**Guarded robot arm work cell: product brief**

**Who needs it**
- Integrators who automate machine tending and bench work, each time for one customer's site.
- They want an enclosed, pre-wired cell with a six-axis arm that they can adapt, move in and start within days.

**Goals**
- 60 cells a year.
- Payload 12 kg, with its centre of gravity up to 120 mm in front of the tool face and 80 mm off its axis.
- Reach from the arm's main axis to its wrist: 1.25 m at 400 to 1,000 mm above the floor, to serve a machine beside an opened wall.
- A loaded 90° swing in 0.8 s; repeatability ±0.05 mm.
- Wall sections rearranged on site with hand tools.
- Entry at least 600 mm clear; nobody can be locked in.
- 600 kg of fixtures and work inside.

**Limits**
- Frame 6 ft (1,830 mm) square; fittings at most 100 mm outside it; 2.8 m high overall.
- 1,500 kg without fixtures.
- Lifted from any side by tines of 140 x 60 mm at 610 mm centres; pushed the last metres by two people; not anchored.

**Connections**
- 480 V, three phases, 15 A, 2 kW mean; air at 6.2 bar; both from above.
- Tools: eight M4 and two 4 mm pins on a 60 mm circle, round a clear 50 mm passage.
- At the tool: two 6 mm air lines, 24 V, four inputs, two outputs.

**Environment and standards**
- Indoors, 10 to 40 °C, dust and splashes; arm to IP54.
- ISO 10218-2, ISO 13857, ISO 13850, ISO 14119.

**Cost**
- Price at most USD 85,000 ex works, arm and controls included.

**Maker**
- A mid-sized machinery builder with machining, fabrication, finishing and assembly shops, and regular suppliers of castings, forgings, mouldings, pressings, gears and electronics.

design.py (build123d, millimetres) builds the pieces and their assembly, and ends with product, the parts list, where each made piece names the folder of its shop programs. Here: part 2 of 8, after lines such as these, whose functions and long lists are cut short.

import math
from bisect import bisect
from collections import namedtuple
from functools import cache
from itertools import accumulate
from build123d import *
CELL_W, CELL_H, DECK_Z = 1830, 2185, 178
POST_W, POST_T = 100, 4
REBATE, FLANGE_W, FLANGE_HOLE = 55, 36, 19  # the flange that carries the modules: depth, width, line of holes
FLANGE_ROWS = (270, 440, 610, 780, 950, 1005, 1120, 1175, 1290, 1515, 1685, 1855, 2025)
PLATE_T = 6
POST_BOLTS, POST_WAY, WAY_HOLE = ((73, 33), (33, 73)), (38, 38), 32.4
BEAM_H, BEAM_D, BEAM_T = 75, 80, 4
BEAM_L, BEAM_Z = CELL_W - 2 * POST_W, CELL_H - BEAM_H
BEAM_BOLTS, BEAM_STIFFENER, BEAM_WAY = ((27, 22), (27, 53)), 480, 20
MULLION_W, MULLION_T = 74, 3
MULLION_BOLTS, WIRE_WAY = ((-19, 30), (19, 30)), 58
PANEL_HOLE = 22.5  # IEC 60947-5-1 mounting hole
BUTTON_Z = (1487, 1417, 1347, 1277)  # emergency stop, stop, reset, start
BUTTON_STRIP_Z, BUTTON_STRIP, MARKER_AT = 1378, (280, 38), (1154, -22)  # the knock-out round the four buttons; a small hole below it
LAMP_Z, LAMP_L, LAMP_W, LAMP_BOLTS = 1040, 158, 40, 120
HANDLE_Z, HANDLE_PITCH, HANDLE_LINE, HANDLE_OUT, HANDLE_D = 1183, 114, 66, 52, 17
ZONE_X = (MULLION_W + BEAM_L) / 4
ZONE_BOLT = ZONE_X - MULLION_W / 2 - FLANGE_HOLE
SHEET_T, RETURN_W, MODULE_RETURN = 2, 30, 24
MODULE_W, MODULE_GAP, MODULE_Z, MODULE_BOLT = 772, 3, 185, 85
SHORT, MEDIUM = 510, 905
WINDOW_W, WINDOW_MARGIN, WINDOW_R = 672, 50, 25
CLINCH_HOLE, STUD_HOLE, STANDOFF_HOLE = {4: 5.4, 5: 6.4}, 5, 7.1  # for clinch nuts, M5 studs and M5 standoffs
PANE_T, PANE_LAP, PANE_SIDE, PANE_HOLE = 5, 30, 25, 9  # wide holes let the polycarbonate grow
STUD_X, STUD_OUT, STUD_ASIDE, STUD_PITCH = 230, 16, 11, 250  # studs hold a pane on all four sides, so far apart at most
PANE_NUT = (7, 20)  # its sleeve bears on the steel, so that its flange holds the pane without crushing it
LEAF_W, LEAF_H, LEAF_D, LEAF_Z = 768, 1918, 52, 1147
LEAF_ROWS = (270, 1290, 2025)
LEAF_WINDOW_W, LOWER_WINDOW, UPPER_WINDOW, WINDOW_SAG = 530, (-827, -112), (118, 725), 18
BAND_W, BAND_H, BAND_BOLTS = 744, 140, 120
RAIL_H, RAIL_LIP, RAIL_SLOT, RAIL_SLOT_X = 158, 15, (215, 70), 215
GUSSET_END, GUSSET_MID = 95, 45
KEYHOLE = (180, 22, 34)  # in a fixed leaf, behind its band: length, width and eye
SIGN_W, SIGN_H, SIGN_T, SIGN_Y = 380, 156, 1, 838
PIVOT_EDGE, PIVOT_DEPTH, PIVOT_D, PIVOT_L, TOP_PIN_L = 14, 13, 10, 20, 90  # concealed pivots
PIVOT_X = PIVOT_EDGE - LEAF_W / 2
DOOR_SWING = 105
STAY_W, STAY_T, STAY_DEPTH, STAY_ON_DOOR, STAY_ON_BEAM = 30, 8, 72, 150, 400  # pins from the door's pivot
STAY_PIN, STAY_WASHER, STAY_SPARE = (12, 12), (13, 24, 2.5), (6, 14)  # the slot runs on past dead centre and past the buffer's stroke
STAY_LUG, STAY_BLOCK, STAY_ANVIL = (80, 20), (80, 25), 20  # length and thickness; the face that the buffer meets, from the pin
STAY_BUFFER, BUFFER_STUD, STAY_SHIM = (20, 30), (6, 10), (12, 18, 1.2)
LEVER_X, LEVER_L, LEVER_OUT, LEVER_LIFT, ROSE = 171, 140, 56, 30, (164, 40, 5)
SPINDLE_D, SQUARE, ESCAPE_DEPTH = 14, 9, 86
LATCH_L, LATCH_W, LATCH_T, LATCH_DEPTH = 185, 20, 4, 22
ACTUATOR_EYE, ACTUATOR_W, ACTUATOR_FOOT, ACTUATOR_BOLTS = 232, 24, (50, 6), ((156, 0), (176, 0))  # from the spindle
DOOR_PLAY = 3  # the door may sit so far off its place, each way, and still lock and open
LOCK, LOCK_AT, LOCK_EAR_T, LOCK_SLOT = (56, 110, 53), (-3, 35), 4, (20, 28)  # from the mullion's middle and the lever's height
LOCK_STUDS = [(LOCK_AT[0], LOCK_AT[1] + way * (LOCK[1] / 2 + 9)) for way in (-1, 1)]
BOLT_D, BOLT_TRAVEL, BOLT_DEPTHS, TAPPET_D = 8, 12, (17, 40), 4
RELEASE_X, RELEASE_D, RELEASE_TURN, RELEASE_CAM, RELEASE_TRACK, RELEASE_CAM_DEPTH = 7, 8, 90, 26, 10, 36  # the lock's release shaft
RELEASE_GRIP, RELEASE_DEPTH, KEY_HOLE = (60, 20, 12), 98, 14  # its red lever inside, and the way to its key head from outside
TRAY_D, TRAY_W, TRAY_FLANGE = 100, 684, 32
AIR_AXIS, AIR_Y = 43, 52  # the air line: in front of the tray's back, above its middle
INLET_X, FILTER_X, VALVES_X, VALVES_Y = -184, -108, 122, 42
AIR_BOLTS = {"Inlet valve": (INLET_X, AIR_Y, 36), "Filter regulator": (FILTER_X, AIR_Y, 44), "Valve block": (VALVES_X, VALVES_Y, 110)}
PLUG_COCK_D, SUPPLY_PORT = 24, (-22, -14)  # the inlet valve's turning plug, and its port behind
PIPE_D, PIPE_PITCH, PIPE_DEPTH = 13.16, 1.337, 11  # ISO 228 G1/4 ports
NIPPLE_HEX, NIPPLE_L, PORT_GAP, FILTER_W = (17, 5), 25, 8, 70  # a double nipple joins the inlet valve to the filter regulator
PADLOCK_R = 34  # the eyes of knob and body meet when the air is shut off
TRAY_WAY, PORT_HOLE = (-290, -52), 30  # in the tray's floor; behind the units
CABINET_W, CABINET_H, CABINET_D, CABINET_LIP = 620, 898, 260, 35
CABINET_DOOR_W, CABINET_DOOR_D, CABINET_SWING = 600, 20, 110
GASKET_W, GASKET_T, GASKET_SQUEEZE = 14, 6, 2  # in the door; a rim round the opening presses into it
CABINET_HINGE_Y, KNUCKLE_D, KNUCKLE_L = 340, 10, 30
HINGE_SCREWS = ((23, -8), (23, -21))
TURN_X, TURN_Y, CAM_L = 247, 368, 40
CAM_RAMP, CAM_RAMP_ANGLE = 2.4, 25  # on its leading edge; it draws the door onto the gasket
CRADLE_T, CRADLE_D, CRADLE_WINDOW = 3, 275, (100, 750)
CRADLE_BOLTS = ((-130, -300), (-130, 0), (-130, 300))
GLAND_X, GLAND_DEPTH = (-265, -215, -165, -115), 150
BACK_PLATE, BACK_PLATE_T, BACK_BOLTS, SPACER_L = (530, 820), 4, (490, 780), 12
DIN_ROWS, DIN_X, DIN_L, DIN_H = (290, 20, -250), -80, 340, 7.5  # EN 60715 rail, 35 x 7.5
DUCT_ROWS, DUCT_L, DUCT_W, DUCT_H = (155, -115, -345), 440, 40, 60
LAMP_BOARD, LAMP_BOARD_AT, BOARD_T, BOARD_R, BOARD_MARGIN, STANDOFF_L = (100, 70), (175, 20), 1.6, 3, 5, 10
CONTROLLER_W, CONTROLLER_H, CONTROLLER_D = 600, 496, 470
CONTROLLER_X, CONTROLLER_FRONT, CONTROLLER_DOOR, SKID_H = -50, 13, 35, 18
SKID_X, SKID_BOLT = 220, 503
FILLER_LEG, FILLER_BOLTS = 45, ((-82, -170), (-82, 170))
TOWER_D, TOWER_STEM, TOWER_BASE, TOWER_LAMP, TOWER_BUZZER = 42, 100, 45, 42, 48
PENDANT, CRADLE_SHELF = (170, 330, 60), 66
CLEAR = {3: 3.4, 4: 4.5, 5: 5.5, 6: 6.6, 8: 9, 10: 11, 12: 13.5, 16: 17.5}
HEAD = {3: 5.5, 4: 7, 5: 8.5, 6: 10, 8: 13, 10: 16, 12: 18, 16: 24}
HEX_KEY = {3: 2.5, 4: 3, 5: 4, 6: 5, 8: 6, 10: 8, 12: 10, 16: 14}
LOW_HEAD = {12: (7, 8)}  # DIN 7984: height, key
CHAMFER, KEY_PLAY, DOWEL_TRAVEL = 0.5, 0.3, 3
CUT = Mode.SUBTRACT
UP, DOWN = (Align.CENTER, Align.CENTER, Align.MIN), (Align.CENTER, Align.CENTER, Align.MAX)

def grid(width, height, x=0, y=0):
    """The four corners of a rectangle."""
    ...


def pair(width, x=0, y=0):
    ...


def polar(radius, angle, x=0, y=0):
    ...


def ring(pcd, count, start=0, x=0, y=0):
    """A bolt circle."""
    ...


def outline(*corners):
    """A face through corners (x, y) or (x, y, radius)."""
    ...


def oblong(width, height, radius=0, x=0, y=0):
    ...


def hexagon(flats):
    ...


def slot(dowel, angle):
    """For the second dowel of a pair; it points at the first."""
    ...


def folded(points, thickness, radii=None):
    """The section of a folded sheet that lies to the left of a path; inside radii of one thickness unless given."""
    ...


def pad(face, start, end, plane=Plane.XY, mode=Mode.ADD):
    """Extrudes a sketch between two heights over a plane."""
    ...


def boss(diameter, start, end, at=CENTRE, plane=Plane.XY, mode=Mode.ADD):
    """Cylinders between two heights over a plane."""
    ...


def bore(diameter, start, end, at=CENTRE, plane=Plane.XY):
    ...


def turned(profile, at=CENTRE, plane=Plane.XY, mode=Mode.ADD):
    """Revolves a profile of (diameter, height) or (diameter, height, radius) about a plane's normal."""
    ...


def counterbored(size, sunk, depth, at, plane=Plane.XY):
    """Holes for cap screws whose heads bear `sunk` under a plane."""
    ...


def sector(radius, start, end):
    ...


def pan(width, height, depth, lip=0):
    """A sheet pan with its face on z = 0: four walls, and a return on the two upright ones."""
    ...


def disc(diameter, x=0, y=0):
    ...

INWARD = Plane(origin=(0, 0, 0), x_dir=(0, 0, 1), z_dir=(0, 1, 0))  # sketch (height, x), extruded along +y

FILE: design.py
@cache
def make_beam_plate():
    near, top, end = BEAM_T, BEAM_H - BEAM_T, BEAM_D - 4
    with BuildPart() as plate:
        pad(outline((near, near, BEAM_T), (end, near), (end, top), (near, top, BEAM_T)), -PLATE_T / 2, PLATE_T / 2, Plane.YZ)
        bore(CLEAR[8], -PLATE_T, PLATE_T, BEAM_BOLTS, Plane.YZ)
        bore(BEAM_WAY, -PLATE_T, PLATE_T, [(WIRE_WAY, BEAM_H / 2)], Plane.YZ)
    return plate.part


def mullion():
    """A hat section; its hollow is the wire way from the top beam to the buttons and the lock."""
    x, tip = MULLION_W / 2, MULLION_W / 2 + FLANGE_W
    pad(folded([(-tip, REBATE), (-x, REBATE), (-x, 0), (x, 0), (x, REBATE), (tip, REBATE)], MULLION_T), DECK_Z, BEAM_Z)
    bore(CLEAR[6], REBATE, REBATE + MULLION_T, [(z, way * (x + FLANGE_HOLE)) for z in FLANGE_ROWS for way in (-1, 1)], INWARD)


@cache
def make_mullion():
    """With its knock-outs still in: each hangs on two bridges."""
    slit = 2.5
    with BuildPart() as hat:
        mullion()
        with BuildSketch(INWARD):
            for places, length, width in (([(BUTTON_STRIP_Z, 0)], *BUTTON_STRIP), ([(z, 0) for z in BUTTON_Z], PANEL_HOLE + 1, PANEL_HOLE),
                                          ([(LAMP_Z, 0)], LAMP_L - 6, LAMP_W - 6)):
                with Locations(*places):
                    SlotOverall(length, width)
                    SlotOverall(length - 2 * slit, width - 2 * slit, mode=CUT)
                    Rectangle(length + 2, MULLION_T + 1, mode=CUT)
        extrude(amount=MULLION_T, mode=CUT)
        bore(4, 0, MULLION_T, [MARKER_AT], INWARD)
    return hat.part


def latch_slot(wall):
    """Depths and heights of the slot in which the actuator swings, in a wall at some x of the door."""
    half = ACTUATOR_W / 2 + DOOR_PLAY
    return LATCH_DEPTH - 1, LOCK_SLOT[1], -half, round(math.sqrt((ACTUATOR_EYE + half) ** 2 - (wall - LEVER_X) ** 2)) + DOOR_PLAY


@cache
def make_control_mullion():
    with BuildPart() as hat:
        mullion()
        bore(PANEL_HOLE, 0, MULLION_T, [(z, 0) for z in (*BUTTON_Z, LAMP_Z)], INWARD)
        bore(CLEAR[4], 0, MULLION_T, pair(LAMP_BOLTS, LAMP_Z), INWARD)
        bore(STUD_HOLE, 0, MULLION_T, [(LEAF_Z + y, x) for x, y in LOCK_STUDS], INWARD)
        bore(KEY_HOLE + 2, 0, MULLION_T, [(LEAF_Z, RELEASE_X)], INWARD)
        near, far, low, high = latch_slot(ZONE_X - MULLION_W / 2)
        pad(oblong(far - near, high - low, x=(near + far) / 2, y=LEAF_Z + (low + high) / 2), 0, -MULLION_W, Plane.YZ, CUT)
    return hat.part


@cache
def make_mullion_plate():
    x, end = MULLION_W / 2 - MULLION_T, BEAM_D - 3
    with BuildPart() as plate:
        pad(outline((-x, MULLION_T, MULLION_T), (x, MULLION_T, MULLION_T), (x, end, 10), (-x, end, 10)), 0, PLATE_T)
        bore(CLEAR[8], 0, PLATE_T, MULLION_BOLTS)
        bore(PANEL_HOLE, 0, PLATE_T, [(0, WIRE_WAY)])
    return plate.part


@cache
def make_bush(hole, length, head=2):
    """Lines a hole that cables pass, and snaps behind it."""
    with BuildPart() as bush:
        turned([(hole - 3, head, 1), (hole + 5, head), (hole + 5, 0), (hole, 0), (hole, -length), (hole + 1.4, -length), (hole - 1, -length - 3),
                (hole - 3, -length - 3)])
    return bush.part


@cache
def make_pull_handle():
    y = HANDLE_PITCH / 2
    with BuildPart() as handle:
        with BuildLine(Plane.YZ) as path:
            FilletPolyline((-y, 0), (-y, HANDLE_OUT), (y, HANDLE_OUT), (y, 0), radius=14)
        with BuildSketch():
            with Locations((0, -y)):
                Circle(HANDLE_D / 2)
        sweep(path=path.line)
        bore(8, 0, 16, [(0, -y), (0, y)])  # M8
    return handle.part


# ---------------------------------------------------------------- Modules and leaves: face on z = 0, the cell's inside toward -z
def window_of(pitch):
    """Width, lower and upper edge of a module's window."""
    return WINDOW_W, WINDOW_MARGIN - pitch / 2, pitch / 2 - WINDOW_MARGIN


def stud_rows(low, high):
    """Under and over a window."""
    return [(x, y) for y in (low - STUD_OUT, high + STUD_OUT) for x in (-STUD_X, 0, STUD_X)]


def studs_of(width, low, high):
    span = high - low + 2 * STUD_OUT
    gaps = math.ceil(span / STUD_PITCH)
    return stud_rows(low, high) + [spot for k in range(1, gaps) for spot in pair(width + 2 * STUD_ASIDE, y=low - STUD_OUT + k * span / gaps)]


def module_bolts(pitch):
    return grid(2 * ZONE_BOLT, pitch - 2 * MODULE_BOLT)


LEAF_WINDOWS = ((LEAF_WINDOW_W, *LOWER_WINDOW), (LEAF_WINDOW_W, *UPPER_WINDOW))
LEAF_STUDS = [spot for window in LEAF_WINDOWS for spot in studs_of(*window)]
LEAF_BOLTS = [(way * ZONE_BOLT, z - LEAF_Z) for z in LEAF_ROWS for way in (-1, 1)]
BAND_HOLES = [(0, -BAND_BOLTS / 2), (0, BAND_BOLTS / 2)]


def module_frame(pitch):
    width, low, high = window_of(pitch)
    with BuildPart() as frame:
        pan(MODULE_W, pitch - MODULE_GAP, REBATE, MODULE_RETURN)
        pad(oblong(width, high - low, WINDOW_R), 0, -SHEET_T, mode=CUT)
        bore(STUD_HOLE, 0, -SHEET_T, studs_of(width, low, high))
        bore(CLINCH_HOLE[5], SHEET_T - REBATE, -REBATE, module_bolts(pitch))
    return frame.part


@cache
def make_short_frame():
    return module_frame(SHORT)


@cache
def make_medium_frame():
    return module_frame(MEDIUM)


def pane(width, low, high):
    with BuildPart() as sheet:
        with BuildSketch():
            with Locations((0, (low + high) / 2)):
                RectangleRounded(width + 2 * PANE_SIDE, high - low + 2 * PANE_LAP, 15)
        extrude(amount=-PANE_T)
        bore(PANE_HOLE, 0, -PANE_T, studs_of(width, low, high))
    return sheet.part


@cache
def make_short_pane():
    return pane(*window_of(SHORT))


@cache
def make_medium_pane():
    return pane(*window_of(MEDIUM))


@cache
def make_lower_pane():
    return pane(*LEAF_WINDOWS[0])


@cache
def make_upper_pane():
    return pane(*LEAF_WINDOWS[1])


def leaf():
    """A full-height pan with two windows; the upper one's top edge sags."""
    x, (low, high) = LEAF_WINDOW_W / 2, UPPER_WINDOW
    with BuildSketch() as upper:
        with BuildLine():
            Polyline((-x, high), (-x, low), (x, low), (x, high))
            ThreePointArc((x, high), (0, high - WINDOW_SAG), (-x, high))
        make_face()
        fillet(upper.vertices(), WINDOW_R)
    pan(LEAF_W, LEAF_H, LEAF_D, RETURN_W)
    pad(upper.sketch, 0, -SHEET_T, mode=CUT)
    pad(oblong(LEAF_WINDOW_W, LOWER_WINDOW[1] - LOWER_WINDOW[0], WINDOW_R, y=sum(LOWER_WINDOW) / 2), 0, -SHEET_T, mode=CUT)
    bore(STUD_HOLE, 0, -SHEET_T, LEAF_STUDS)
    bore(CLINCH_HOLE[4], 0, -SHEET_T, BAND_HOLES)


@cache
def make_fixed_leaf():
    with BuildPart() as panel:
        leaf()
        bore(CLINCH_HOLE[5], SHEET_T - LEAF_D, -LEAF_D, LEAF_BOLTS)
        length, width, eye = KEYHOLE
        pad(oblong(length, width, 6, RAIL_SLOT_X), 0, -SHEET_T, mode=CUT)
        bore(eye, 0, -SHEET_T, [(RAIL_SLOT_X + length / 2 - 6, 0)])
    return panel.part


@cache
def make_door_leaf():
    with BuildPart() as door:
        leaf()
        bore(PANEL_HOLE, 0, -SHEET_T, [(LEVER_X, 0)])
        bore(PIVOT_D + 0.5, -LEAF_H, LEAF_H, [(PIVOT_X, -PIVOT_DEPTH)], Plane.XZ)
        near, far, low, high = latch_slot(LEAF_W / 2 - SHEET_T)
        pad(oblong(high - low, far - near, x=(low + high) / 2, y=-(near + far) / 2), LEAF_W / 2 - SHEET_T, LEAF_W / 2, Plane.YZ, CUT)
    return door.part


@cache
def make_leaf_rail():
    """Ties the two returns of a leaf together behind the band."""
    y, x = RAIL_H / 2, LEAF_W / 2 - RETURN_W
    with BuildPart() as rail:
        pad(folded([(-y, RAIL_LIP), (-y, 0), (y, 0), (y, RAIL_LIP)], SHEET_T), -x, x, Plane.YZ)
        pad(oblong(*RAIL_SLOT, 20, RAIL_SLOT_X), 0, SHEET_T, mode=CUT)
    return rail.part


@cache
def make_leaf_gusset():
    x = LEAF_W / 2 - RETURN_W
    with BuildPart() as gusset:
        with BuildSketch():
            with BuildLine():
                Polyline((-x, -GUSSET_END), (-x, 0), (x, 0), (x, -GUSSET_END))
                ThreePointArc((x, -GUSSET_END), (0, -GUSSET_MID), (-x, -GUSSET_END))
            make_face()
        extrude(amount=SHEET_T)
    return gusset.part


@cache
def make_sign_plate():
    with BuildPart() as plate:
        with BuildSketch():
            RectangleRounded(SIGN_W, SIGN_H, 3)
        extrude(amount=-SIGN_T)
    return plate.part


def band(*holes):
    with BuildPart() as plate:
        with BuildSketch():
            RectangleRounded(BAND_W, BAND_H, 3)
        extrude(amount=SHEET_T)
        bore(CLEAR[4], 0, SHEET_T, BAND_HOLES)
        if holes:
            bore(PANEL_HOLE, 0, SHEET_T, holes)
    return plate.part


@cache
def make_band():
    return band()


@cache
def make_door_band():
    return band((LEVER_X, 0))


@cache
def make_pivot_block():
    """Lies in a corner of the door; its bore runs on the pivot screw below, and on the pivot pin above."""
    edge = PIVOT_EDGE - SHEET_T
    with BuildPart() as block:
        pad(outline((-edge, 2 * SHEET_T - PIVOT_DEPTH), (30, 2 * SHEET_T - PIVOT_DEPTH, 3), (30, 20, 3), (-edge, 20)), -PLATE_T / 2, PLATE_T / 2)
        bore(PIVOT_D, -PLATE_T, PLATE_T)
    return block.part


SHOULDER_SCREW = {10: (16, 7, 8, 13), 12: (18, 9, 10, 16)}  # ISO 7379: the head's diameter and height, the thread and its length


@cache
def make_shoulder_screw(shoulder, length):
    head, high, thread, reach = SHOULDER_SCREW[shoulder]
    with BuildPart() as screw:
        turned([(0, high), (head, high), (head, 0), (shoulder - 0.05, 0), (shoulder - 0.05, -length), (thread, -length), (thread, -length - reach),
                (0, -length - reach)])
        hex_socket(shoulder / 2, high, 0.6 * high)
    return screw.part


@cache
def make_pivot_pin():
    """Goes down through both flanges of the top beam, which share the pull of the stay."""
    shank = PIVOT_D - 0.05
    with BuildPart() as pin:
        turned([(0, 4), (16, 4), (18, 3), (18, 0), (shank, 0), (shank, 2 - TOP_PIN_L), (shank - 2, -TOP_PIN_L), (0, -TOP_PIN_L)])
    return pin.part


STAY_HEAD_Z = BEAM_Z - STAY_BLOCK[1] - STAY_PIN[1]
DOOR_PIN, BEAM_PIN = (Vector(along, STAY_DEPTH - PIVOT_DEPTH) for along in (STAY_ON_DOOR, STAY_ON_BEAM))
STAY_SHUT, STAY_OPEN = (BEAM_PIN - DOOR_PIN.rotate(Axis.Z, -angle) for angle in (0, DOOR_SWING))
STAY_SLOT = (round(BEAM_PIN.length - DOOR_PIN.length) - STAY_SPARE[0], round(STAY_OPEN.length) + STAY_SPARE[1])
STAY_L, BUFFER_Z = STAY_OPEN.length + STAY_ANVIL + STAY_BUFFER[1], STAY_T + STAY_BUFFER[0] / 2 + 1.5


@cache
def make_door_stay():
    """Hinged to the door, it slides on a pin under the stay block. The pin reaches neither end of the slot."""
    (first, last), way, y = STAY_SLOT, STAY_PIN[0] + 0.5, STAY_W / 2
    with BuildPart() as stay:
        with BuildSketch():
            add(outline((-y, -y, y - 1), (STAY_L, -y), (STAY_L, y), (-y, y, y - 1)))
            Circle(way / 2, mode=CUT)
            SlotCenterPoint(((first + last) / 2, 0), (first, 0), way, mode=CUT)
        extrude(amount=STAY_T)
    return stay.part


@cache
def make_buffer_plate():
    """Welded across the stay's end."""
    y, top = STAY_W / 2, BUFFER_Z + STAY_BUFFER[0] / 2
    with BuildPart() as plate:
        pad(outline((-y, 0), (y, 0), (y, top, 6), (-y, top, 6)), 0, STAY_T)
        bore(BUFFER_STUD[0], 0, STAY_T, [(0, BUFFER_Z)])  # M6
    return plate.part


@cache
def make_stay_buffer():
    """Takes the 5 J of a door that is let swing in 7 mm, with 1.4 kN; the door then stops 5 degrees short of the post's handle."""
    with BuildPart() as buffer:
        boss(STAY_BUFFER[0], 0, STAY_BUFFER[1])
        boss(BUFFER_STUD[0], 0, -BUFFER_STUD[1])
    return buffer.part


@cache
def make_stay_block():
    """Welded under the top beam. Its slanted face is square to the stay when the door is open."""
    (length, thickness), front, back = STAY_BLOCK, REBATE + 1 - STAY_DEPTH, 22
    way = STAY_OPEN.normalized()
    near, far = ((STAY_ANVIL - y * way.Y) / way.X for y in (front, back))
    with BuildPart() as block:
        pad(outline((near - length, front, 3), (near, front, 3), (far, back, 3), (near - length, back, 10)), 0, thickness)
        bore(10, 0, thickness)  # M10
    return block.part


@cache
def make_stay_lug():
    (length, thickness), root, tip = STAY_LUG, LEAF_D - STAY_DEPTH, STAY_W / 2
    with BuildPart() as lug:
        pad(outline((-length / 2, root), (length / 2, root), (tip, tip, 8), (-tip, tip, 8)), 0, thickness)
        bore(10, 0, thickness)  # M10
    return lug.part


THRUST_H, THRUST_BORE = LEAF_Z - LEAF_H / 2 - DECK_Z, PIVOT_D + 0.2
THRUST_WASHER = [(THRUST_BORE, 0), (17, 0), (18, CHAMFER), (18, THRUST_H - CHAMFER), (17, THRUST_H), (THRUST_BORE, THRUST_H)]


@cache
def make_thrust_washer():
    with BuildPart() as washer:
        turned(THRUST_WASHER)
    return washer.part


@cache
def make_rose():
    """Threaded barrel that carries a lever or a quarter-turn insert."""
    with BuildPart() as rose:
        turned([(SPINDLE_D + 0.1, 5), (30, 5, 2), (32, 0), (22, 0), (22, 0.3 - LATCH_DEPTH), (SPINDLE_D + 0.1, 0.3 - LATCH_DEPTH)])
    return rose.part


def grip(start, end):
    pad(oblong(LEVER_L + 24, 24, 11.9, LEVER_L / 2), start, end)


LEVER_LUG = (16, 165, 195)  # it runs in a recess of the rose, whose ends stop the lever


@cache
def make_lever():
    foot = SHEET_T + ROSE[2] + 0.1
    with BuildPart() as lever:
        grip(LEVER_OUT - 16, LEVER_OUT)
        fillet(lever.faces().sort_by(Axis.Z)[-1].edges(), 5)
        turned([(0, foot), (34, foot), (34, foot + 8, 3), (22, foot + 12), (22, LEVER_OUT - 16), (0, LEVER_OUT - 16)])
        pad(sector(*LEVER_LUG), foot - 3, foot)
        boss(SPINDLE_D, -LATCH_DEPTH, foot)
        pad(oblong(SQUARE, SQUARE), -LATCH_DEPTH, 10 - ESCAPE_DEPTH)
        bore(5, 10 - ESCAPE_DEPTH, 26 - ESCAPE_DEPTH)  # M5
    return lever.part


@cache
def make_door_rose():
    (length, width, high), (reach, start, end) = ROSE, LEVER_LUG
    with BuildPart() as rose:
        pad(oblong(length, width, 4, (length - width) / 2), 0, high)
        fillet(rose.faces().sort_by(Axis.Z)[-1].edges(), 1.5)
        barrel(LATCH_DEPTH + SHEET_T - 0.3)
        pad(sector(reach + 0.3, start, end + LEVER_LIFT), high - 3.2, high, mode=CUT)
        bore(SPINDLE_D + 0.1, high, -2 * LATCH_DEPTH)
    return rose.part


@cache
def make_escape_handle():
    """Sits on the spindle's square; its screw clamps the latch between its hub and the spindle's shoulder."""
    with BuildPart() as handle:
        grip(-ESCAPE_DEPTH, 16 - ESCAPE_DEPTH)
        fillet(handle.faces().sort_by(Axis.Z)[0].edges(), 2)
        boss(24, 16 - ESCAPE_DEPTH, -LATCH_DEPTH - LATCH_T)
        pad(oblong(SQUARE + 0.05, SQUARE + 0.05), 9 - ESCAPE_DEPTH, -LATCH_DEPTH, mode=CUT)
        bore(CLEAR[5], -ESCAPE_DEPTH, 0)
    return handle.part


def latch_arm(length):
    pad(outline((-14, -LATCH_W / 2, 4), (length, -LATCH_W / 2, 4), (length, LATCH_W / 2, 2), (-14, LATCH_W / 2, 4)), 0, -LATCH_T)
    pad(oblong(SQUARE + 0.2, SQUARE + 0.2), 0, -LATCH_T, mode=CUT)


@cache
def make_door_latch():
    """Carries the lock's actuator, and lets it drop into the mullion's slot."""
    with BuildPart() as latch:
        latch_arm(LATCH_L)
        bore(4, 0, -LATCH_T, ACTUATOR_BOLTS)  # M4
    return latch.part


@cache
def make_lock_actuator():
    """The coded tongue. The lock's bolt goes through its eye; whoever enters hangs a padlock there, so that the door cannot be locked on him."""
    (length, high), y, root = ACTUATOR_FOOT, LATCH_W / 2, LATCH_L + 0.5
    with BuildPart() as tongue:
        pad(oblong(length, LATCH_W, 3, LATCH_L - 12), 0, high)
        pad(outline((root, -y), (ACTUATOR_EYE, -y), (ACTUATOR_EYE, y), (root, y)), 0, -LATCH_T)
        boss(ACTUATOR_W, 0, -LATCH_T, [(ACTUATOR_EYE, 0)])
        bore(CLEAR[4], 0, high, ACTUATOR_BOLTS)
        bore(BOLT_D + 2 * DOOR_PLAY, 0, -LATCH_T, [(ACTUATOR_EYE, 0)])
    return tongue.part


BOLT_X, TAPPET_X, RELEASE_AT = LEVER_X - ZONE_X + ACTUATOR_EYE, RELEASE_X - RELEASE_TRACK, [(RELEASE_X, 0)]
CAM_SLOPE = math.atan(BOLT_TRAVEL / (2 * RELEASE_TRACK * math.sin(math.radians(RELEASE_TURN / 2))))
CAM_ENDS = (RELEASE_CAM / 2 - RELEASE_CAM_DEPTH, -RELEASE_CAM / 2 - RELEASE_CAM_DEPTH)


def bolt_arm(play=0):
    """Reaches from the bolt's tail to the cam of the release."""
    return oblong(TAPPET_X - BOLT_X + TAPPET_D + 1 + 2 * play, TAPPET_D + 1 + 2 * play, 1, (TAPPET_X + BOLT_X) / 2)


@cache
def make_guard_lock():
    """A spring throws its bolt once the coded tongue is in, and a solenoid draws it back; both are inside the unit"""
    (width, length, depth), (tip, tail), (near, far), half = LOCK, BOLT_DEPTHS, LOCK_SLOT, ACTUATOR_W / 2 + DOOR_PLAY
    with BuildPart() as lock:
        pad(oblong(width, length, 3, *LOCK_AT), -MULLION_T, -MULLION_T - depth)
        pad(oblong(20, length + 34, 4, *LOCK_AT), -MULLION_T, -MULLION_T - LOCK_EAR_T)
        bore(CLEAR[5], -MULLION_T, -MULLION_T - LOCK_EAR_T, LOCK_STUDS)
        pad(oblong(2 * half, 2 * length, x=BOLT_X, y=length - half), -near, -far, mode=CUT)
        bore(BOLT_D + 0.1, -tip, -tail - BOLT_TRAVEL, [(BOLT_X, 0)])
        pad(bolt_arm(0.05), 4 - tail, -tail - BOLT_TRAVEL, mode=CUT)
        bore(RELEASE_CAM + 1, CAM_ENDS[0] + 0.05, CAM_ENDS[1] - 0.05, RELEASE_AT)
        bore(RELEASE_D + 0.1, -MULLION_T, -MULLION_T - depth, RELEASE_AT)
        bore(KEY_HOLE, -MULLION_T, -MULLION_T - 9, RELEASE_AT)
    return lock.part


@cache
def make_lock_bolt():
    """A plain pin across the lock's slot. Both of its ends lie inside the housing, where nothing can push on them."""
    (tip, tail), ball = BOLT_DEPTHS, RELEASE_CAM_DEPTH + TAPPET_D / 2 / math.cos(CAM_SLOPE) - BOLT_TRAVEL / 2
    with BuildPart() as bolt:
        boss(BOLT_D, -tip, -tail, [(BOLT_X, 0)])
        pad(bolt_arm(), 3 - tail, -tail)
        boss(TAPPET_D - 1, -ball, -tail, [(TAPPET_X, 0)])
        with Locations((TAPPET_X, 0, -ball)):
            Sphere(TAPPET_D / 2)
    return bolt.part


@cache
def make_escape_release():
    """The lock's own release: a quarter turn draws the bolt without power, and a detent keeps it drawn.

    From inside it is turned clockwise by its red lever, from outside by a triangular key (the auxiliary release of ISO 14119).
    """
    (length, width, thickness), head = RELEASE_GRIP, -MULLION_T - 9
    slope = Plane((0, 0, -RELEASE_CAM_DEPTH), z_dir=(*polar(math.sin(CAM_SLOPE), 90 - RELEASE_TURN / 2), math.cos(CAM_SLOPE)))
    with BuildPart() as release:
        boss(RELEASE_CAM, *CAM_ENDS)
        split(bisect_by=slope)
        boss(RELEASE_D + 4, *CAM_ENDS)
        boss(RELEASE_D, head, -RELEASE_DEPTH)
        pad(outline(*[(*corner, 1) for corner in ring(RELEASE_D + 1.8, 3, 90)]), head, head + 7)
        pad(oblong(width, length + width, width / 2 - 1, y=length / 2), thickness - RELEASE_DEPTH, -RELEASE_DEPTH)
        fillet(release.faces().sort_by(Axis.Z)[0].edges(), 2)
    return release.part


@cache
def make_lock_lamp():
    with BuildPart() as lamp:
        with BuildSketch():
            SlotOverall(LAMP_L, LAMP_W, rotation=90)
        extrude(amount=12)
        fillet(lamp.faces().sort_by(Axis.Z)[-1].edges(), 6)
        bore(4, 0, 8, [(0, x) for x, _ in pair(LAMP_BOLTS)])  # M4
    return lamp.part


def barrel(length):
    """The M22 x 1.5 barrel and contact block of a panel device."""
    boss(22, 0, -length)


@cache
def make_push_button():
    with BuildPart() as button:
        turned([(0, 12), (23, 12, 1), (23, 9), (29, 9, 1), (30, 0), (0, 0)])
        barrel(42)
    return button.part


@cache
def make_stop_collar():
    with BuildPart() as collar:
        turned([(0, 14), (28, 14), (30, 2), (46, 2), (46, 0), (0, 0)])
        barrel(42)
    return collar.part


@cache
def make_stop_mushroom():
    with BuildPart() as head:
        turned([(0, 0), (22, 0), (22, 10), (40, 14), (40, 30, 9), (0, 32)])
    return head.part


@cache
def make_ring_nut():
    with BuildPart() as nut:
        with BuildSketch():
            RegularPolygon(13.5, 6, major_radius=False)
            Circle(11, mode=CUT)
        extrude(amount=6)
    return nut.part


@cache
def make_tower_stem():
    with BuildPart() as stem:
        turned([(10, -16), (22, -16), (22, 0), (40, 0), (40, 6), (25, 16), (22, TOWER_STEM - 6), (TOWER_D, TOWER_STEM + 6, 6),
                (TOWER_D, TOWER_STEM + TOWER_BASE), (0, TOWER_STEM + TOWER_BASE), (0, 20), (10, 20)])
    return stem.part


@cache
def make_tower_lamp():
    with BuildPart() as lamp:
        Cylinder(TOWER_D / 2, TOWER_LAMP, align=UP)
        chamfer(lamp.edges().filter_by(GeomType.CIRCLE), 0.8)
    return lamp.part

@cache
def make_tower_buzzer():
    with BuildPart() as buzzer:
        turned([(0, 0), (TOWER_D, 0), (TOWER_D, TOWER_BUZZER, 4), (0, TOWER_BUZZER)])
    return buzzer.part


# ---------------------------------------------------------------- Air panel
TRAY_BACK = SHEET_T - TRAY_D


@cache
def make_air_tray():
    """Sits on a short frame's studs in place of its pane."""
    x, y, clear = TRAY_W / 2, window_of(SHORT)[2] + SHEET_T, 2 * SHEET_T
    tip, under = y + TRAY_FLANGE, -2 * SHEET_T
    with BuildPart() as tray:
        pad(folded([(-tip, under), (-y, under), (-y, -TRAY_D), (y, -TRAY_D), (y, under), (tip, under)], SHEET_T), clear - x, x - clear, Plane.YZ)
        pad(folded([(-x, -SHEET_T - 0.5), (-x, -TRAY_D), (x, -TRAY_D), (x, -SHEET_T - 0.5)], SHEET_T), clear - y, y - clear, Plane.XZ)
        bore(CLEAR[6], -SHEET_T, under, stud_rows(*window_of(SHORT)[1:]))
        for name, (unit_x, unit_y, pitch) in AIR_BOLTS.items():
            for spot in pair(pitch, unit_x, unit_y):  # the inlet valve stands where its nipple comes tight
                pad(Pos(spot) * (slot(CLEAR[5], 0) if name == "Inlet valve" else disc(CLEAR[5])), TRAY_BACK, -TRAY_D, mode=CUT)
        bore(PORT_HOLE, TRAY_BACK, -TRAY_D, [(FILTER_X, AIR_Y), (VALVES_X, VALVES_Y)])
        bore(12, TRAY_BACK, -TRAY_D, [(INLET_X + SUPPLY_PORT[0], AIR_Y + SUPPLY_PORT[1])])
        bore(28, y - SHEET_T, y, [TRAY_WAY], Plane.XZ)
    return tray.part


UPRIGHT = Plane((0, 0, AIR_AXIS), (1, 0, 0), (0, 1, 0))  # the axis of knob and bowl
AIR_PORTS = Plane.YZ.shift_origin((0, 0, AIR_AXIS))
INLET_PORT = FILTER_X - INLET_X - FILTER_W / 2 - PORT_GAP


@cache
def make_inlet_valve():
    with BuildPart() as valve:
        pad(oblong(58, 52, 5), 0, AIR_AXIS + 28)
        boss(26, 29, INLET_PORT, plane=AIR_PORTS)
        boss(18, -26, -52, plane=UPRIGHT)  # exhaust silencer
        bore(10, -26, INLET_PORT, plane=AIR_PORTS)
        bore(PIPE_D, INLET_PORT - PIPE_DEPTH, INLET_PORT, plane=AIR_PORTS)
        bore(8, 0, AIR_AXIS, [SUPPLY_PORT])  # for 8 mm tube
        bore(7, SUPPLY_PORT[1], 0, [(SUPPLY_PORT[0] + 0.6, 0)], UPRIGHT)
        bore(PLUG_COCK_D + 0.04, -15.1, 26, plane=UPRIGHT)
        bore(PLUG_COCK_D - 4, -15, -19, plane=UPRIGHT)  # the exhaust
        bore(8, -19, -52, plane=UPRIGHT)
        pad(oblong(16, 16, 4, y=-PADLOCK_R), 22, 26, UPRIGHT)
        bore(7, 22, 26, [(0, -PADLOCK_R)], UPRIGHT)
        bore(5, 0, 12, pair(AIR_BOLTS["Inlet valve"][2]))  # M5
    return valve.part


@cache
def make_inlet_knob():
    """Shut, a groove in its plug lets the air behind it out through the silencer."""
    with BuildPart() as knob:
        boss(50, 26.1, 48, plane=UPRIGHT)
        boss(PLUG_COCK_D, -15, 26.1, plane=UPRIGHT)
        bore(10, -PLUG_COCK_D, PLUG_COCK_D, plane=AIR_PORTS)
        pad(oblong(58, 24, 6), 48, 78, UPRIGHT)
        pad(oblong(7, 7, y=-PLUG_COCK_D / 2 + 2), -15, 4, UPRIGHT, CUT)
        pad(oblong(24, 16, 4, 4 - PADLOCK_R), 26.1, 30, UPRIGHT)
        bore(7, 26, 30, [(-PADLOCK_R, 0)], UPRIGHT)
    return knob.part


@cache
def make_filter_regulator():
    with BuildPart() as unit:
        pad(oblong(FILTER_W, 74, 8), 0, AIR_AXIS + 35)
        turned([(0, 37), (50, 37), (50, 48), (42, 50), (40, 94, 5), (0, 94)], plane=UPRIGHT)
        turned([(0, -37), (66, -37), (64, -148, 14), (20, -150), (18, -182, 4), (0, -182)], plane=UPRIGHT)
        bore(10, -FILTER_W / 2, 5, plane=AIR_PORTS)
        bore(PIPE_D, -FILTER_W / 2, PIPE_DEPTH - FILTER_W / 2, plane=AIR_PORTS)
        bore(8, 0, AIR_AXIS)  # outlet for 8 mm tube
        bore(5, 0, 12, pair(AIR_BOLTS["Filter regulator"][2]))  # M5
    return unit.part


@cache
def make_air_nipple():
    """ISO 7 R1/4 at both ends; it goes in with thread sealant."""
    flats, width = NIPPLE_HEX
    with BuildPart() as nipple:
        Cylinder(PIPE_D / 2, NIPPLE_L)
        pad(hexagon(flats), -width / 2, width / 2)
        bore(8, -NIPPLE_L, NIPPLE_L)
    return nipple.part


@cache
def make_pressure_sensor():
    with BuildPart() as sensor:
        pad(oblong(32, 32, 3), 0, 12)
        pad(oblong(24, 14, 1, y=4), 11, 12, mode=CUT)
    return sensor.part


VALVE_PORTS = ((8, (-8, 0)), (6, (5, 8)), (6, (5, -8)))  # the inlet and both working ports of the first valve lie behind


@cache
def make_valve_block():
    with BuildPart() as block:
        pad(oblong(132, 96, 3), 0, 34)
        for k in range(4):
            x = -34 + 16 * k
            pad(oblong(15, 110, 2, x), 34, 62)
            if k:
                bore(6, 48, 55, [(x, -42), (x, -54)], Plane((0, 0, 0), (1, 0, 0), (0, 1, 0)))  # ports for 6 mm tube, plugged until they are used
            bore(4, 60, 62, [(x, -18), (x, 4)])  # manual overrides
            pad(oblong(9, 22, 1, x, 40), 60, 62, mode=CUT)  # lamp window
        pad(oblong(34, 104, 4, 44), 34, 66)  # bus unit
        bore(6, 63, 66, [(44, -36), (44, 36)])
        pad(oblong(26, 108, 4, -74), 0, 3)  # end bracket, with its screws and the plug of the coils
        boss(9, 3, 7, [(-79, -45), (-79, 45)])
        pad(oblong(14, 46, 3, -72), 3, 30)
        for size, spot in VALVE_PORTS:
            bore(size, 0, 12, [spot])
        boss(17, 48, 98, [(-12, 17), (56, 17)], Plane.XZ)  # silencers
        bore(5, 0, 12, pair(AIR_BOLTS["Valve block"][2]))  # M5
    return block.part


@cache
def make_grommet():
    with BuildPart() as grommet:
        turned([(20, 3), (36, 3, 1), (36, 0), (28, 0), (28, -SHEET_T), (31, -SHEET_T), (27, -SHEET_T - 3), (20, -SHEET_T - 3)])
    return grommet.part


# ---------------------------------------------------------------- Electrical cabinet
CABINET_BACK = SHEET_T - CABINET_D
CABINET_RIM = GASKET_SQUEEZE - GASKET_T - SHEET_T
BACK_PLATE_Z = SPACER_L + BACK_PLATE_T - CABINET_D
CABINET_HINGE = (-(CABINET_DOOR_W + KNUCKLE_D) / 2, KNUCKLE_D / 2 - CABINET_DOOR_D)
DIN_BOLTS = [spot for y in DIN_ROWS for spot in pair(DIN_L - 16, DIN_X, y)]
DUCT_BOLTS = [spot for y in DUCT_ROWS for spot in pair(DUCT_L - 60, 0, y)]


def board_holes(size, x=0, y=0):
    return grid(size[0] - 2 * BOARD_MARGIN, size[1] - 2 * BOARD_MARGIN, x, y)


@cache
def make_cabinet_body():
    x, front, rim, high = CABINET_W / 2, -CABINET_DOOR_D, CABINET_W / 2 - CABINET_LIP + SHEET_T, CABINET_H / 2 - CABINET_LIP - 0.5
    with BuildPart() as shell:
        for edge, y in (([(rim + SHEET_T, front)], CABINET_H / 2), ([(rim, front), (rim, CABINET_RIM)], high)):
            half = [(x, -CABINET_D), (x, front), *edge]
            pad(folded([*[(-a, b) for a, b in half[::-1]], *half], SHEET_T), -y, y, Plane.XZ)
        bore(CLINCH_HOLE[5], -x, x, [(y, z) for z, y in CRADLE_BOLTS], Plane.YZ)
        bore(STANDOFF_HOLE, CABINET_BACK, -CABINET_D, grid(*BACK_BOLTS))
        bore(CLINCH_HOLE[4], -x, SHEET_T - x, [(y + up, CABINET_HINGE[1] - back) for y, _ in pair(2 * CABINET_HINGE_Y) for back, up in HINGE_SCREWS],
             Plane.YZ)
    return shell.part


def cabinet_end(*glands):
    """Its outer face is y = 0. Its lip and rim are welded to those of the body, and the seams are ground flush."""
    x, lip, front = CABINET_W / 2 - SHEET_T, CABINET_W / 2 - CABINET_LIP + 2 * SHEET_T - 0.5, -CABINET_DOOR_D
    root, rim = front - 3 * SHEET_T, SHEET_T - CABINET_LIP
    half = [(x, CABINET_BACK, SHEET_T), (x, front - SHEET_T, SHEET_T), (lip + SHEET_T, front - SHEET_T), (lip + SHEET_T, root)]
    with BuildPart() as plate:
        pad(outline(*half, *[(-p[0], *p[1:]) for p in half[::-1]]), 0, SHEET_T, Plane.XZ)
        pad(folded([(0, root), (0, front), (rim, front), (rim, CABINET_RIM)], SHEET_T), -lip, lip, Plane.YZ)
        if glands:
            bore(PANEL_HOLE, 0, SHEET_T, glands, Plane.XZ)
    return plate.part


@cache
def make_cabinet_top():
    return cabinet_end()


@cache
def make_cabinet_floor():
    return cabinet_end(*[(-x, -GLAND_DEPTH) for x in GLAND_X])


@cache
def make_cabinet_door():
    with BuildPart() as door:
        pan(CABINET_DOOR_W, CABINET_H, CABINET_DOOR_D)
        bore(PANEL_HOLE, 0, -SHEET_T, [(TURN_X, -TURN_Y), (TURN_X, TURN_Y)])
    return door.part


@cache
def make_cabinet_gasket():
    width, height = (size - 2 * CABINET_LIP + SHEET_T for size in (CABINET_W, CABINET_H))
    with BuildPart() as gasket:
        with BuildSketch():
            RectangleRounded(width + GASKET_W, height + GASKET_W, GASKET_W / 2)
            Rectangle(width - GASKET_W, height - GASKET_W, mode=CUT)
        extrude(amount=-GASKET_T)
    return gasket.part


STOP_LUG = (360 - CABINET_SWING) / 2


@cache
def make_hinge_pin():
    """Lower half of a lift-off hinge, screwed to the cabinet's side; its lug limits the swing."""
    with BuildPart() as half:
        turned([(0, -KNUCKLE_L), (KNUCKLE_D - 1, -KNUCKLE_L, 3), (KNUCKLE_D - 1, 0), (0, 0)])
        pad(outline((0, -3), (0, 3), (-KNUCKLE_D / 2, 3), (-KNUCKLE_D / 2, 30), (-KNUCKLE_D / 2 - 2, 30), (-KNUCKLE_D / 2 - 2, 0)), 2 - KNUCKLE_L, -1)
        bore(CLEAR[4], -KNUCKLE_D, 0, HINGE_SCREWS, Plane.YZ)
        pad(sector(KNUCKLE_D / 2 - 0.5, 0, STOP_LUG), 0, 3)
        boss(5, 0, 20)
    return half.part


@cache
def make_hinge_socket():
    with BuildPart() as half:
        turned([(0, KNUCKLE_L), (KNUCKLE_D - 1, KNUCKLE_L, 3), (KNUCKLE_D - 1, 3), (0, 3)])
        pad(oblong(KNUCKLE_D / 2, 5, x=KNUCKLE_D / 4, y=-1.5), 3, KNUCKLE_L - 4)
        pad(sector(KNUCKLE_D / 2 - 0.5, -STOP_LUG, 0), 0.2, 3)
        bore(5.1, 0, 22)
    return half.part


@cache
def make_turn_insert():
    with BuildPart() as insert:
        boss(20, 5.1, 9)
        boss(SPINDLE_D, -LATCH_DEPTH, 5.1)
        pad(oblong(SQUARE, SQUARE), -LATCH_DEPTH, 0.2 - LATCH_DEPTH - LATCH_T)
        pad(oblong(3, 22), 6.5, 9, mode=CUT)
        bore(6, -LATCH_DEPTH - LATCH_T, 8 - LATCH_DEPTH)  # M6
    return insert.part


@cache
def cam_blank():
    with BuildPart() as blank:
        latch_arm(CAM_L)
    return blank.part


@cache
def make_cabinet_cam():
    with BuildPart() as cam:
        add(cam_blank())
        edge, run = -LATCH_W / 2, CAM_RAMP / math.tan(math.radians(CAM_RAMP_ANGLE))
        pad(outline((edge, -CAM_RAMP), (edge + run, 0), (edge, 0)), -CAM_L, CAM_L, Plane.YZ, CUT)
    return cam.part


@cache
def make_cabinet_cradle():
    x, front = CABINET_W / 2, CRADLE_T - REBATE
    with BuildPart() as cradle:
        pad(folded([(MODULE_W / 2, front), (x, front), (x, -CRADLE_D)], CRADLE_T), -CABINET_H / 2, CABINET_H / 2, Plane.XZ)
        pad(oblong(CRADLE_WINDOW[1], CRADLE_WINDOW[0], 45, y=22 + CRADLE_WINDOW[0] / 2 - CRADLE_D), x, x + CRADLE_T, Plane.YZ, CUT)
        bore(CLEAR[5], x, x + CRADLE_T, [(y, z) for z, y in CRADLE_BOLTS], Plane.YZ)
        bore(CLINCH_HOLE[5], front, -REBATE, module_bolts(MEDIUM)[1:3])
    return cradle.part


@cache
def make_back_plate():
    with BuildPart() as plate:
        with BuildSketch():
            RectangleRounded(*BACK_PLATE, 5)
        extrude(amount=-BACK_PLATE_T)
        bore(CLEAR[5], 0, -BACK_PLATE_T, grid(*BACK_BOLTS))
        bore(4, 0, -BACK_PLATE_T, DIN_BOLTS + DUCT_BOLTS)  # M4
        bore(3, 0, -BACK_PLATE_T, board_holes(LAMP_BOARD, *LAMP_BOARD_AT))  # M3
    return plate.part


@cache
def make_board_spacer():
    """With a stud below and a thread above."""
    with BuildPart() as post:
        pad(hexagon(5.5), 0, STANDOFF_L)
        boss(3, 0, -4)
        bore(3, 2, STANDOFF_L)
    return post.part


@cache
def make_din_rail():
    with BuildPart() as rail:
        pad(folded([(-17.5, DIN_H - 1), (-13.5, DIN_H - 1), (-13.5, 0), (13.5, 0), (13.5, DIN_H - 1), (17.5, DIN_H - 1)], 1, [0.5] * 4), -DIN_L / 2,
            DIN_L / 2, Plane.YZ)
        bore(CLEAR[4], 0, 1, pair(DIN_L - 16))
    return rail.part


@cache
def make_wire_duct():
    with BuildPart() as duct:
        pad(folded([(-DUCT_W / 2, DUCT_H), (-DUCT_W / 2, 0), (DUCT_W / 2, 0), (DUCT_W / 2, DUCT_H)], 2, [0.5] * 2), -DUCT_L / 2, DUCT_L / 2, Plane.YZ)
        with Locations((0, 0, 12)), GridLocations(40, 1, 10, 1):
            Box(12, DUCT_W, DUCT_H, align=UP, mode=CUT)
        bore(CLEAR[4], 0, 2, pair(DUCT_L - 60))
    return duct.part


@cache
def make_rail_unit(width, height, depth):
    """A housing that clips round the lips of a 35 mm rail, with a terminal step at each end."""
    y, step = height / 2, min(16, height / 5)
    half = [(y, 3), (y, depth - 18), (y - step, depth - 18), (y - step, depth)]
    with BuildPart() as unit:
        pad(outline(*half, *[(-a, b) for a, b in half[::-1]]), -width / 2, width / 2, Plane.YZ)
        pad(oblong(31, DIN_H, y=DIN_H / 2), -width, width, Plane.YZ, CUT)
        pad(oblong(35, 1, y=DIN_H - 0.5), -width, width, Plane.YZ, CUT)
    return unit.part


def bare_board(size):
    with BuildPart() as board:
        with BuildSketch():
            RectangleRounded(*size, BOARD_R)
        extrude(amount=BOARD_T)
        bore(3.2, 0, BOARD_T, board_holes(size))
    return board.part


@cache
def make_lamp_board():
    return bare_board(LAMP_BOARD)


@cache
def make_cable_gland():
    with BuildPart() as gland:
        with BuildSketch():
            RegularPolygon(13.5, 6, major_radius=False)
        extrude(amount=6)
        turned([(0, 6), (25, 6), (25, 26, 5), (0, 26)])
        barrel(12)
        bore(14, -12, 26)
    return gland.part


# ---------------------------------------------------------------- Controller and pendant: z = 0 is the face of the controller's door
BREAKER, OPERATOR_PANEL, CONTROLLER_STOP, CABLE_HOOK = (-220, 411), (142, 430), (222, 430), (-100, 411)
SWITCH_BOLTS, PANEL_BOLTS, DOOR_BOLTS = pair(96), pair(252), pair(540, y=240)
CONTROLLER_SIDE, CONTROLLER_REAR = Plane.YZ.offset(CONTROLLER_W / 2), Plane((0, 0, -CONTROLLER_D), (-1, 0, 0), (0, 0, -1))
SIDE_GLANDS = ((260, -190), (30, -300), (430, -150), (430, -210))  # mains, pendant, and two to the cabinet
REAR_GLANDS, GLAND_L = pair(50, 60, 40), 20  # to the arm
DOOR_THREADS = [(x + at[0], y + at[1]) for at, bolts in ((BREAKER, SWITCH_BOLTS), (OPERATOR_PANEL, PANEL_BOLTS)) for x, y in bolts]


@cache
def make_controller():
    with BuildPart() as box:
        pad(oblong(CONTROLLER_W, CONTROLLER_H, 3, y=CONTROLLER_H / 2), -CONTROLLER_DOOR, -CONTROLLER_D)
        pad(oblong(CONTROLLER_W - 20, 245, 3, y=CONTROLLER_H - 125), -CONTROLLER_D, -CONTROLLER_D - 75)  # fan unit
        for x, _ in pair(2 * SKID_X):
            pad(oblong(40, SKID_H, x=x, y=-SKID_H / 2), -CONTROLLER_DOOR, CONTROLLER_FRONT - SKID_BOLT - 20)
        bore(CLEAR[10], 0, SKID_H, pair(2 * SKID_X, y=CONTROLLER_FRONT - SKID_BOLT), Plane.XZ)
        with Locations((-CONTROLLER_W / 2, 170, -330)), GridLocations(1, 13, 1, 22):
            Box(4, 6, 70, mode=CUT)  # louvres
        bore(6, -CONTROLLER_DOOR, -CONTROLLER_DOOR - 14, DOOR_BOLTS)  # M6
        boss(26, 0, GLAND_L, SIDE_GLANDS, CONTROLLER_SIDE)
        boss(30, 0, GLAND_L, REAR_GLANDS, CONTROLLER_REAR)
        left = -CONTROLLER_W / 2
        boss(60, left, left - 2, [(415, -215)], Plane.YZ)  # blanking cap
        for size, spot in (((150, 3), (410, -178)), ((3, 190), (150, -160))):
            pad(oblong(*size, 0, *spot), left, left + 1, Plane.YZ, CUT)  # seams of the side covers
        pad(oblong(76, 36, 3, 450, -430), left, left - 2, Plane.YZ)  # lifting bracket
        bore(14, left, left - 2, [(470, -430)], Plane.YZ)
        boss(9, left, left - 3, [(150, -265), (455, -460), (260, -460)], Plane.YZ)  # screw heads
        pad(oblong(16, CONTROLLER_H, x=left - 8, y=CONTROLLER_H / 2), CONTROLLER_FRONT - REBATE, CONTROLLER_FRONT - REBATE + SHEET_T)  # cover strip
        pad(oblong(90, 110, 3, 120, -150), -CONTROLLER_H, -CONTROLLER_H - 2, Plane.XZ)  # cover in the roof
        bore(5, CONTROLLER_W / 2 - 10, CONTROLLER_W / 2, [(y + FILLER_Y, z + CONTROLLER_FRONT) for z, y in FILLER_BOLTS], Plane.YZ)  # M5
    return box.part


FILLER_Y = MODULE_Z + SHORT / 2 - DECK_Z - SKID_H


@cache
def make_controller_door():
    with BuildPart() as door:
        pad(oblong(CONTROLLER_W, CONTROLLER_H, 3, y=CONTROLLER_H / 2), 0, -CONTROLLER_DOOR)
        fillet(door.faces().sort_by(Axis.Z)[-1].edges(), 2)
        with Locations((-80, 72)), GridLocations(16, 1, 8, 1):
            Box(9, 54, 12, mode=CUT)  # vent
        for x in (190, 240):
            pad(oblong(2, 330, x=x, y=165), 0, -2, mode=CUT)  # seams
        boss(24, 0, 20, [CABLE_HOOK])
        pad(oblong(48, 100, 22, *CABLE_HOOK), 20, 23)
        counterbored(6, 10, CONTROLLER_DOOR, DOOR_BOLTS)
        bore(4, 0, -12, DOOR_THREADS)  # M4
        bore(22, 0, -20, [CONTROLLER_STOP])  # M22 x 1.5
    return door.part


@cache
def make_main_switch():
    with BuildPart() as switch:
        pad(oblong(112, 108, 6), 0, 10)
        boss(76, 10, 24)
        pad(oblong(24, 84, 6), 24, 46)
        pad(oblong(4, 108, x=58), 0, 30)  # guard, with the eye for a padlock
        bore(8, 56, 60, [(0, 20)], Plane.YZ)
        counterbored(4, 7, 10, SWITCH_BOLTS, Plane.XY.offset(10))
    return switch.part


@cache
def make_operator_panel():
    with BuildPart() as panel:
        pad(oblong(266, 92, 4), 0, 3)
        pad(oblong(56, 48, 3, 112, -68), 0, 6)  # hour meter
        boss(28, 3, 16, [(-90, -12), (-44, -16), (-44, 22)])  # mode key, reset, cycle start
        boss(38, 3, 8, [(-44, 22)])  # guard ring
        boss(12, 3, 8, [(0, 24), (26, 24)])  # fault and power lamps
        pad(oblong(3, 22, 1, -90, -12), 16, 38)  # the key
        pad(oblong(64, 26, 4, -40, -58), 0, 8)  # lid of the service socket
        bore(CLEAR[4], 0, 3, PANEL_BOLTS)
        bore(PANEL_HOLE, 0, 3, [(CONTROLLER_STOP[0] - OPERATOR_PANEL[0], 0)])
    return panel.part


@cache
def make_panel_stop():
    with BuildPart() as collar:
        turned([(0, 14), (28, 14), (30, 2), (58, 2), (58, 0), (0, 0)])
        barrel(15)
    return collar.part


@cache
def make_controller_filler():
    x, front = CONTROLLER_X + CONTROLLER_W / 2, SHEET_T - REBATE
    with BuildPart() as filler:
        pad(folded([(MODULE_W / 2, front), (x, front), (x, front - FILLER_LEG)], SHEET_T), (MODULE_GAP - SHORT) / 2, (SHORT - MODULE_GAP) / 2,
            Plane.XZ)
        bore(CLEAR[5], x, x + SHEET_T, [(y, z) for z, y in FILLER_BOLTS], Plane.YZ)
        bore(CLINCH_HOLE[5], front, -REBATE, module_bolts(SHORT)[1:3])
    return filler.part


@cache
def make_mains_inlet():
    """Sits in the cap of a rear post, for a drop from the plant's bus bar."""
    with BuildPart() as inlet:
        turned([(0, -50), (WAY_HOLE - 0.4, -50), (WAY_HOLE - 0.4, 0), (44, 0), (44, 5, 2), (26, 5), (26, -30), (0, -30)])
        boss(5, -30, -8, ring(15, 4))
    return inlet.part


@cache
def make_air_inlet():
    """Sits in the cap of the post beside the air panel, for a drop from the plant's line."""
    with BuildPart() as inlet:
        turned([(8, -30), (WAY_HOLE - 0.4, -30), (WAY_HOLE - 0.4, 0), (44, 0), (44, 5, 2), (13.2, 5), (13.2, -8), (8, -8)])  # G1/4, 8 mm tube below
    return inlet.part


@cache
def make_cord_grip():
    with BuildPart() as gland:
        turned([(12, -15), (WAY_HOLE - 0.4, -15), (WAY_HOLE - 0.4, 0), (34, 0), (34, 30, 7), (12, 30)])
        pad(hexagon(36) - disc(20), 0, 8)
    return gland.part


@cache
def make_inlet_nut():
    with BuildPart() as nut:
        pad(outline(*ring(42, 6)), 0, 7)
        bore(WAY_HOLE - 0.4, 0, 7)
    return nut.part


@cache
def make_pendant_holder():
    """A J-shaped shelf on the handle holes of a rear post."""
    low = -HANDLE_PITCH / 2 - 70
    with BuildPart() as holder:
        pad(folded([(low + 60, CRADLE_SHELF + 2 * POST_T), (low, CRADLE_SHELF + 2 * POST_T), (low, 0), (HANDLE_PITCH / 2 + 30, 0)], POST_T), -30, 30,
            Plane.YZ)
        bore(CLEAR[8], 0, POST_T, [(0, y) for y, _ in pair(HANDLE_PITCH)])
    return holder.part


@cache
def make_pendant():
    width, height, depth = PENDANT
    with BuildPart() as pendant:
        pad(outline((-55, 0, 15), (55, 0, 15), (55, 150, 20), (width / 2, 180, 20), (width / 2, height, 20), (-width / 2, height, 20),
                    (-width / 2, 180, 20), (-55, 150, 20)), 0, depth)
        fillet(pendant.faces().sort_by(Axis.Z)[-1].edges() + pendant.faces().sort_by(Axis.Z)[0].edges(), 5)
        pad(oblong(130, 98, 3, y=240), depth - 2, depth, mode=CUT)  # screen
        turned([(0, 0), (18, 0), (18, 8), (30, 10), (30, 20, 6), (0, 20)], [(58, 308)], Plane.XY.offset(depth))  # emergency stop
    return pendant.part


# ---------------------------------------------------------------- Standard parts
def hex_socket(flats, top, depth):
    pad(hexagon(flats), top - depth, top, mode=CUT)


@cache
def make_screw(designation):
    """A screw by its designation; the face that bears on the work, or the top of a countersunk head, is z = 0."""
    standard, size = designation.split()[:2]
    d, length = (int(v) for v in size[1:].split("x"))
    with BuildPart() as screw:
        shank = [(d, 0.5 - length), (d - 1, -length), (0, -length)]
        if standard == "ISO4017":
            turned([(0, 0), (d, 0), *shank])
            pad(hexagon(HEAD[d]), 0, round(0.66 * d, 1))
        elif standard == "ISO4762":
            turned([(0, d), (0.9 * HEAD[d], d), (HEAD[d], 0.9 * d), (HEAD[d], 0), (d, 0), *shank])
            hex_socket(HEX_KEY[d], d, 0.55 * d)
        elif standard == "DIN7984":
            high, key = LOW_HEAD[d]
            turned([(0, high), (0.9 * HEAD[d], high), (HEAD[d], 0.9 * high), (HEAD[d], 0), (d, 0), *shank])
            hex_socket(key, high, 0.7 * high)
        elif standard == "ISO7380":
            head = {3: 5.7, 4: 7.6, 5: 9.5, 6: 10.5, 8: 14}[d]
            turned([(0, 0.55 * d), (0.8 * d, 0.55 * d), (head, 0.25 * d, 0.2 * d), (head, 0), (d, 0), *shank])
            hex_socket(0.6 * d, 0.55 * d, 0.35 * d)
        else:
            turned([(0, 0), (2.24 * d, 0), (d, -0.62 * d), *shank])
            hex_socket(0.6 * d, 0, 0.4 * d)
    return screw.part


@cache
def make_pin(diameter, length):
    with BuildPart() as pin:
        turned([(0, 0), (diameter - 1.2, 0), (diameter, 0.6), (diameter, length - 0.6), (diameter - 1.2, length), (0, length)])
    return pin.part


@cache
def make_stud():
    with BuildPart() as stud:
        turned([(0, 0), (5, 0), (5, 14.4), (3.8, 15), (0, 15)])
    return stud.part


@cache
def make_clinch_nut(size):
    hole, rim = CLINCH_HOLE[size], {4: 7.9, 5: 8.7}[size]
    with BuildPart() as nut:
        turned([(size, -0.9), (hole, -0.9), (hole, 0), (rim, 0), (rim, 2), (size, 2)])
    return nut.part


@cache
def make_nut(size, height, flange=0):
    with BuildPart() as nut:
        pad(hexagon({5: 8, 6: 10, 8: 13}[size]), 0, height)
        if flange:
            boss(flange, 0, 1)
        bore(size, 0, height)
    return nut.part


@cache
def make_pane_nut():
    sleeve, flange = PANE_NUT
    with BuildPart() as nut:
        turned([(5, -PANE_T), (sleeve, -PANE_T), (sleeve, 0), (flange, 0), (flange, 1.5), (5, 1.5)])
        pad(hexagon(8), 1.5, 6)
        bore(5, 0, 6)
    return nut.part


@cache
def make_weld_nut():
    with BuildPart() as nut:
        pad(oblong(14, 14, 1), 0, 6.5)
        bore(8, 0, 6.5)
    return nut.part


LUG_SEAT, LUG_T, LUG_L = 3, 1, 22


@cache
def make_earth_stud():
    with BuildPart() as stud:
        turned([(0, 0), (13, 0), (13, LUG_SEAT), (6, LUG_SEAT), (6, 12), (5, 12.5), (0, 12.5)])
    return stud.part
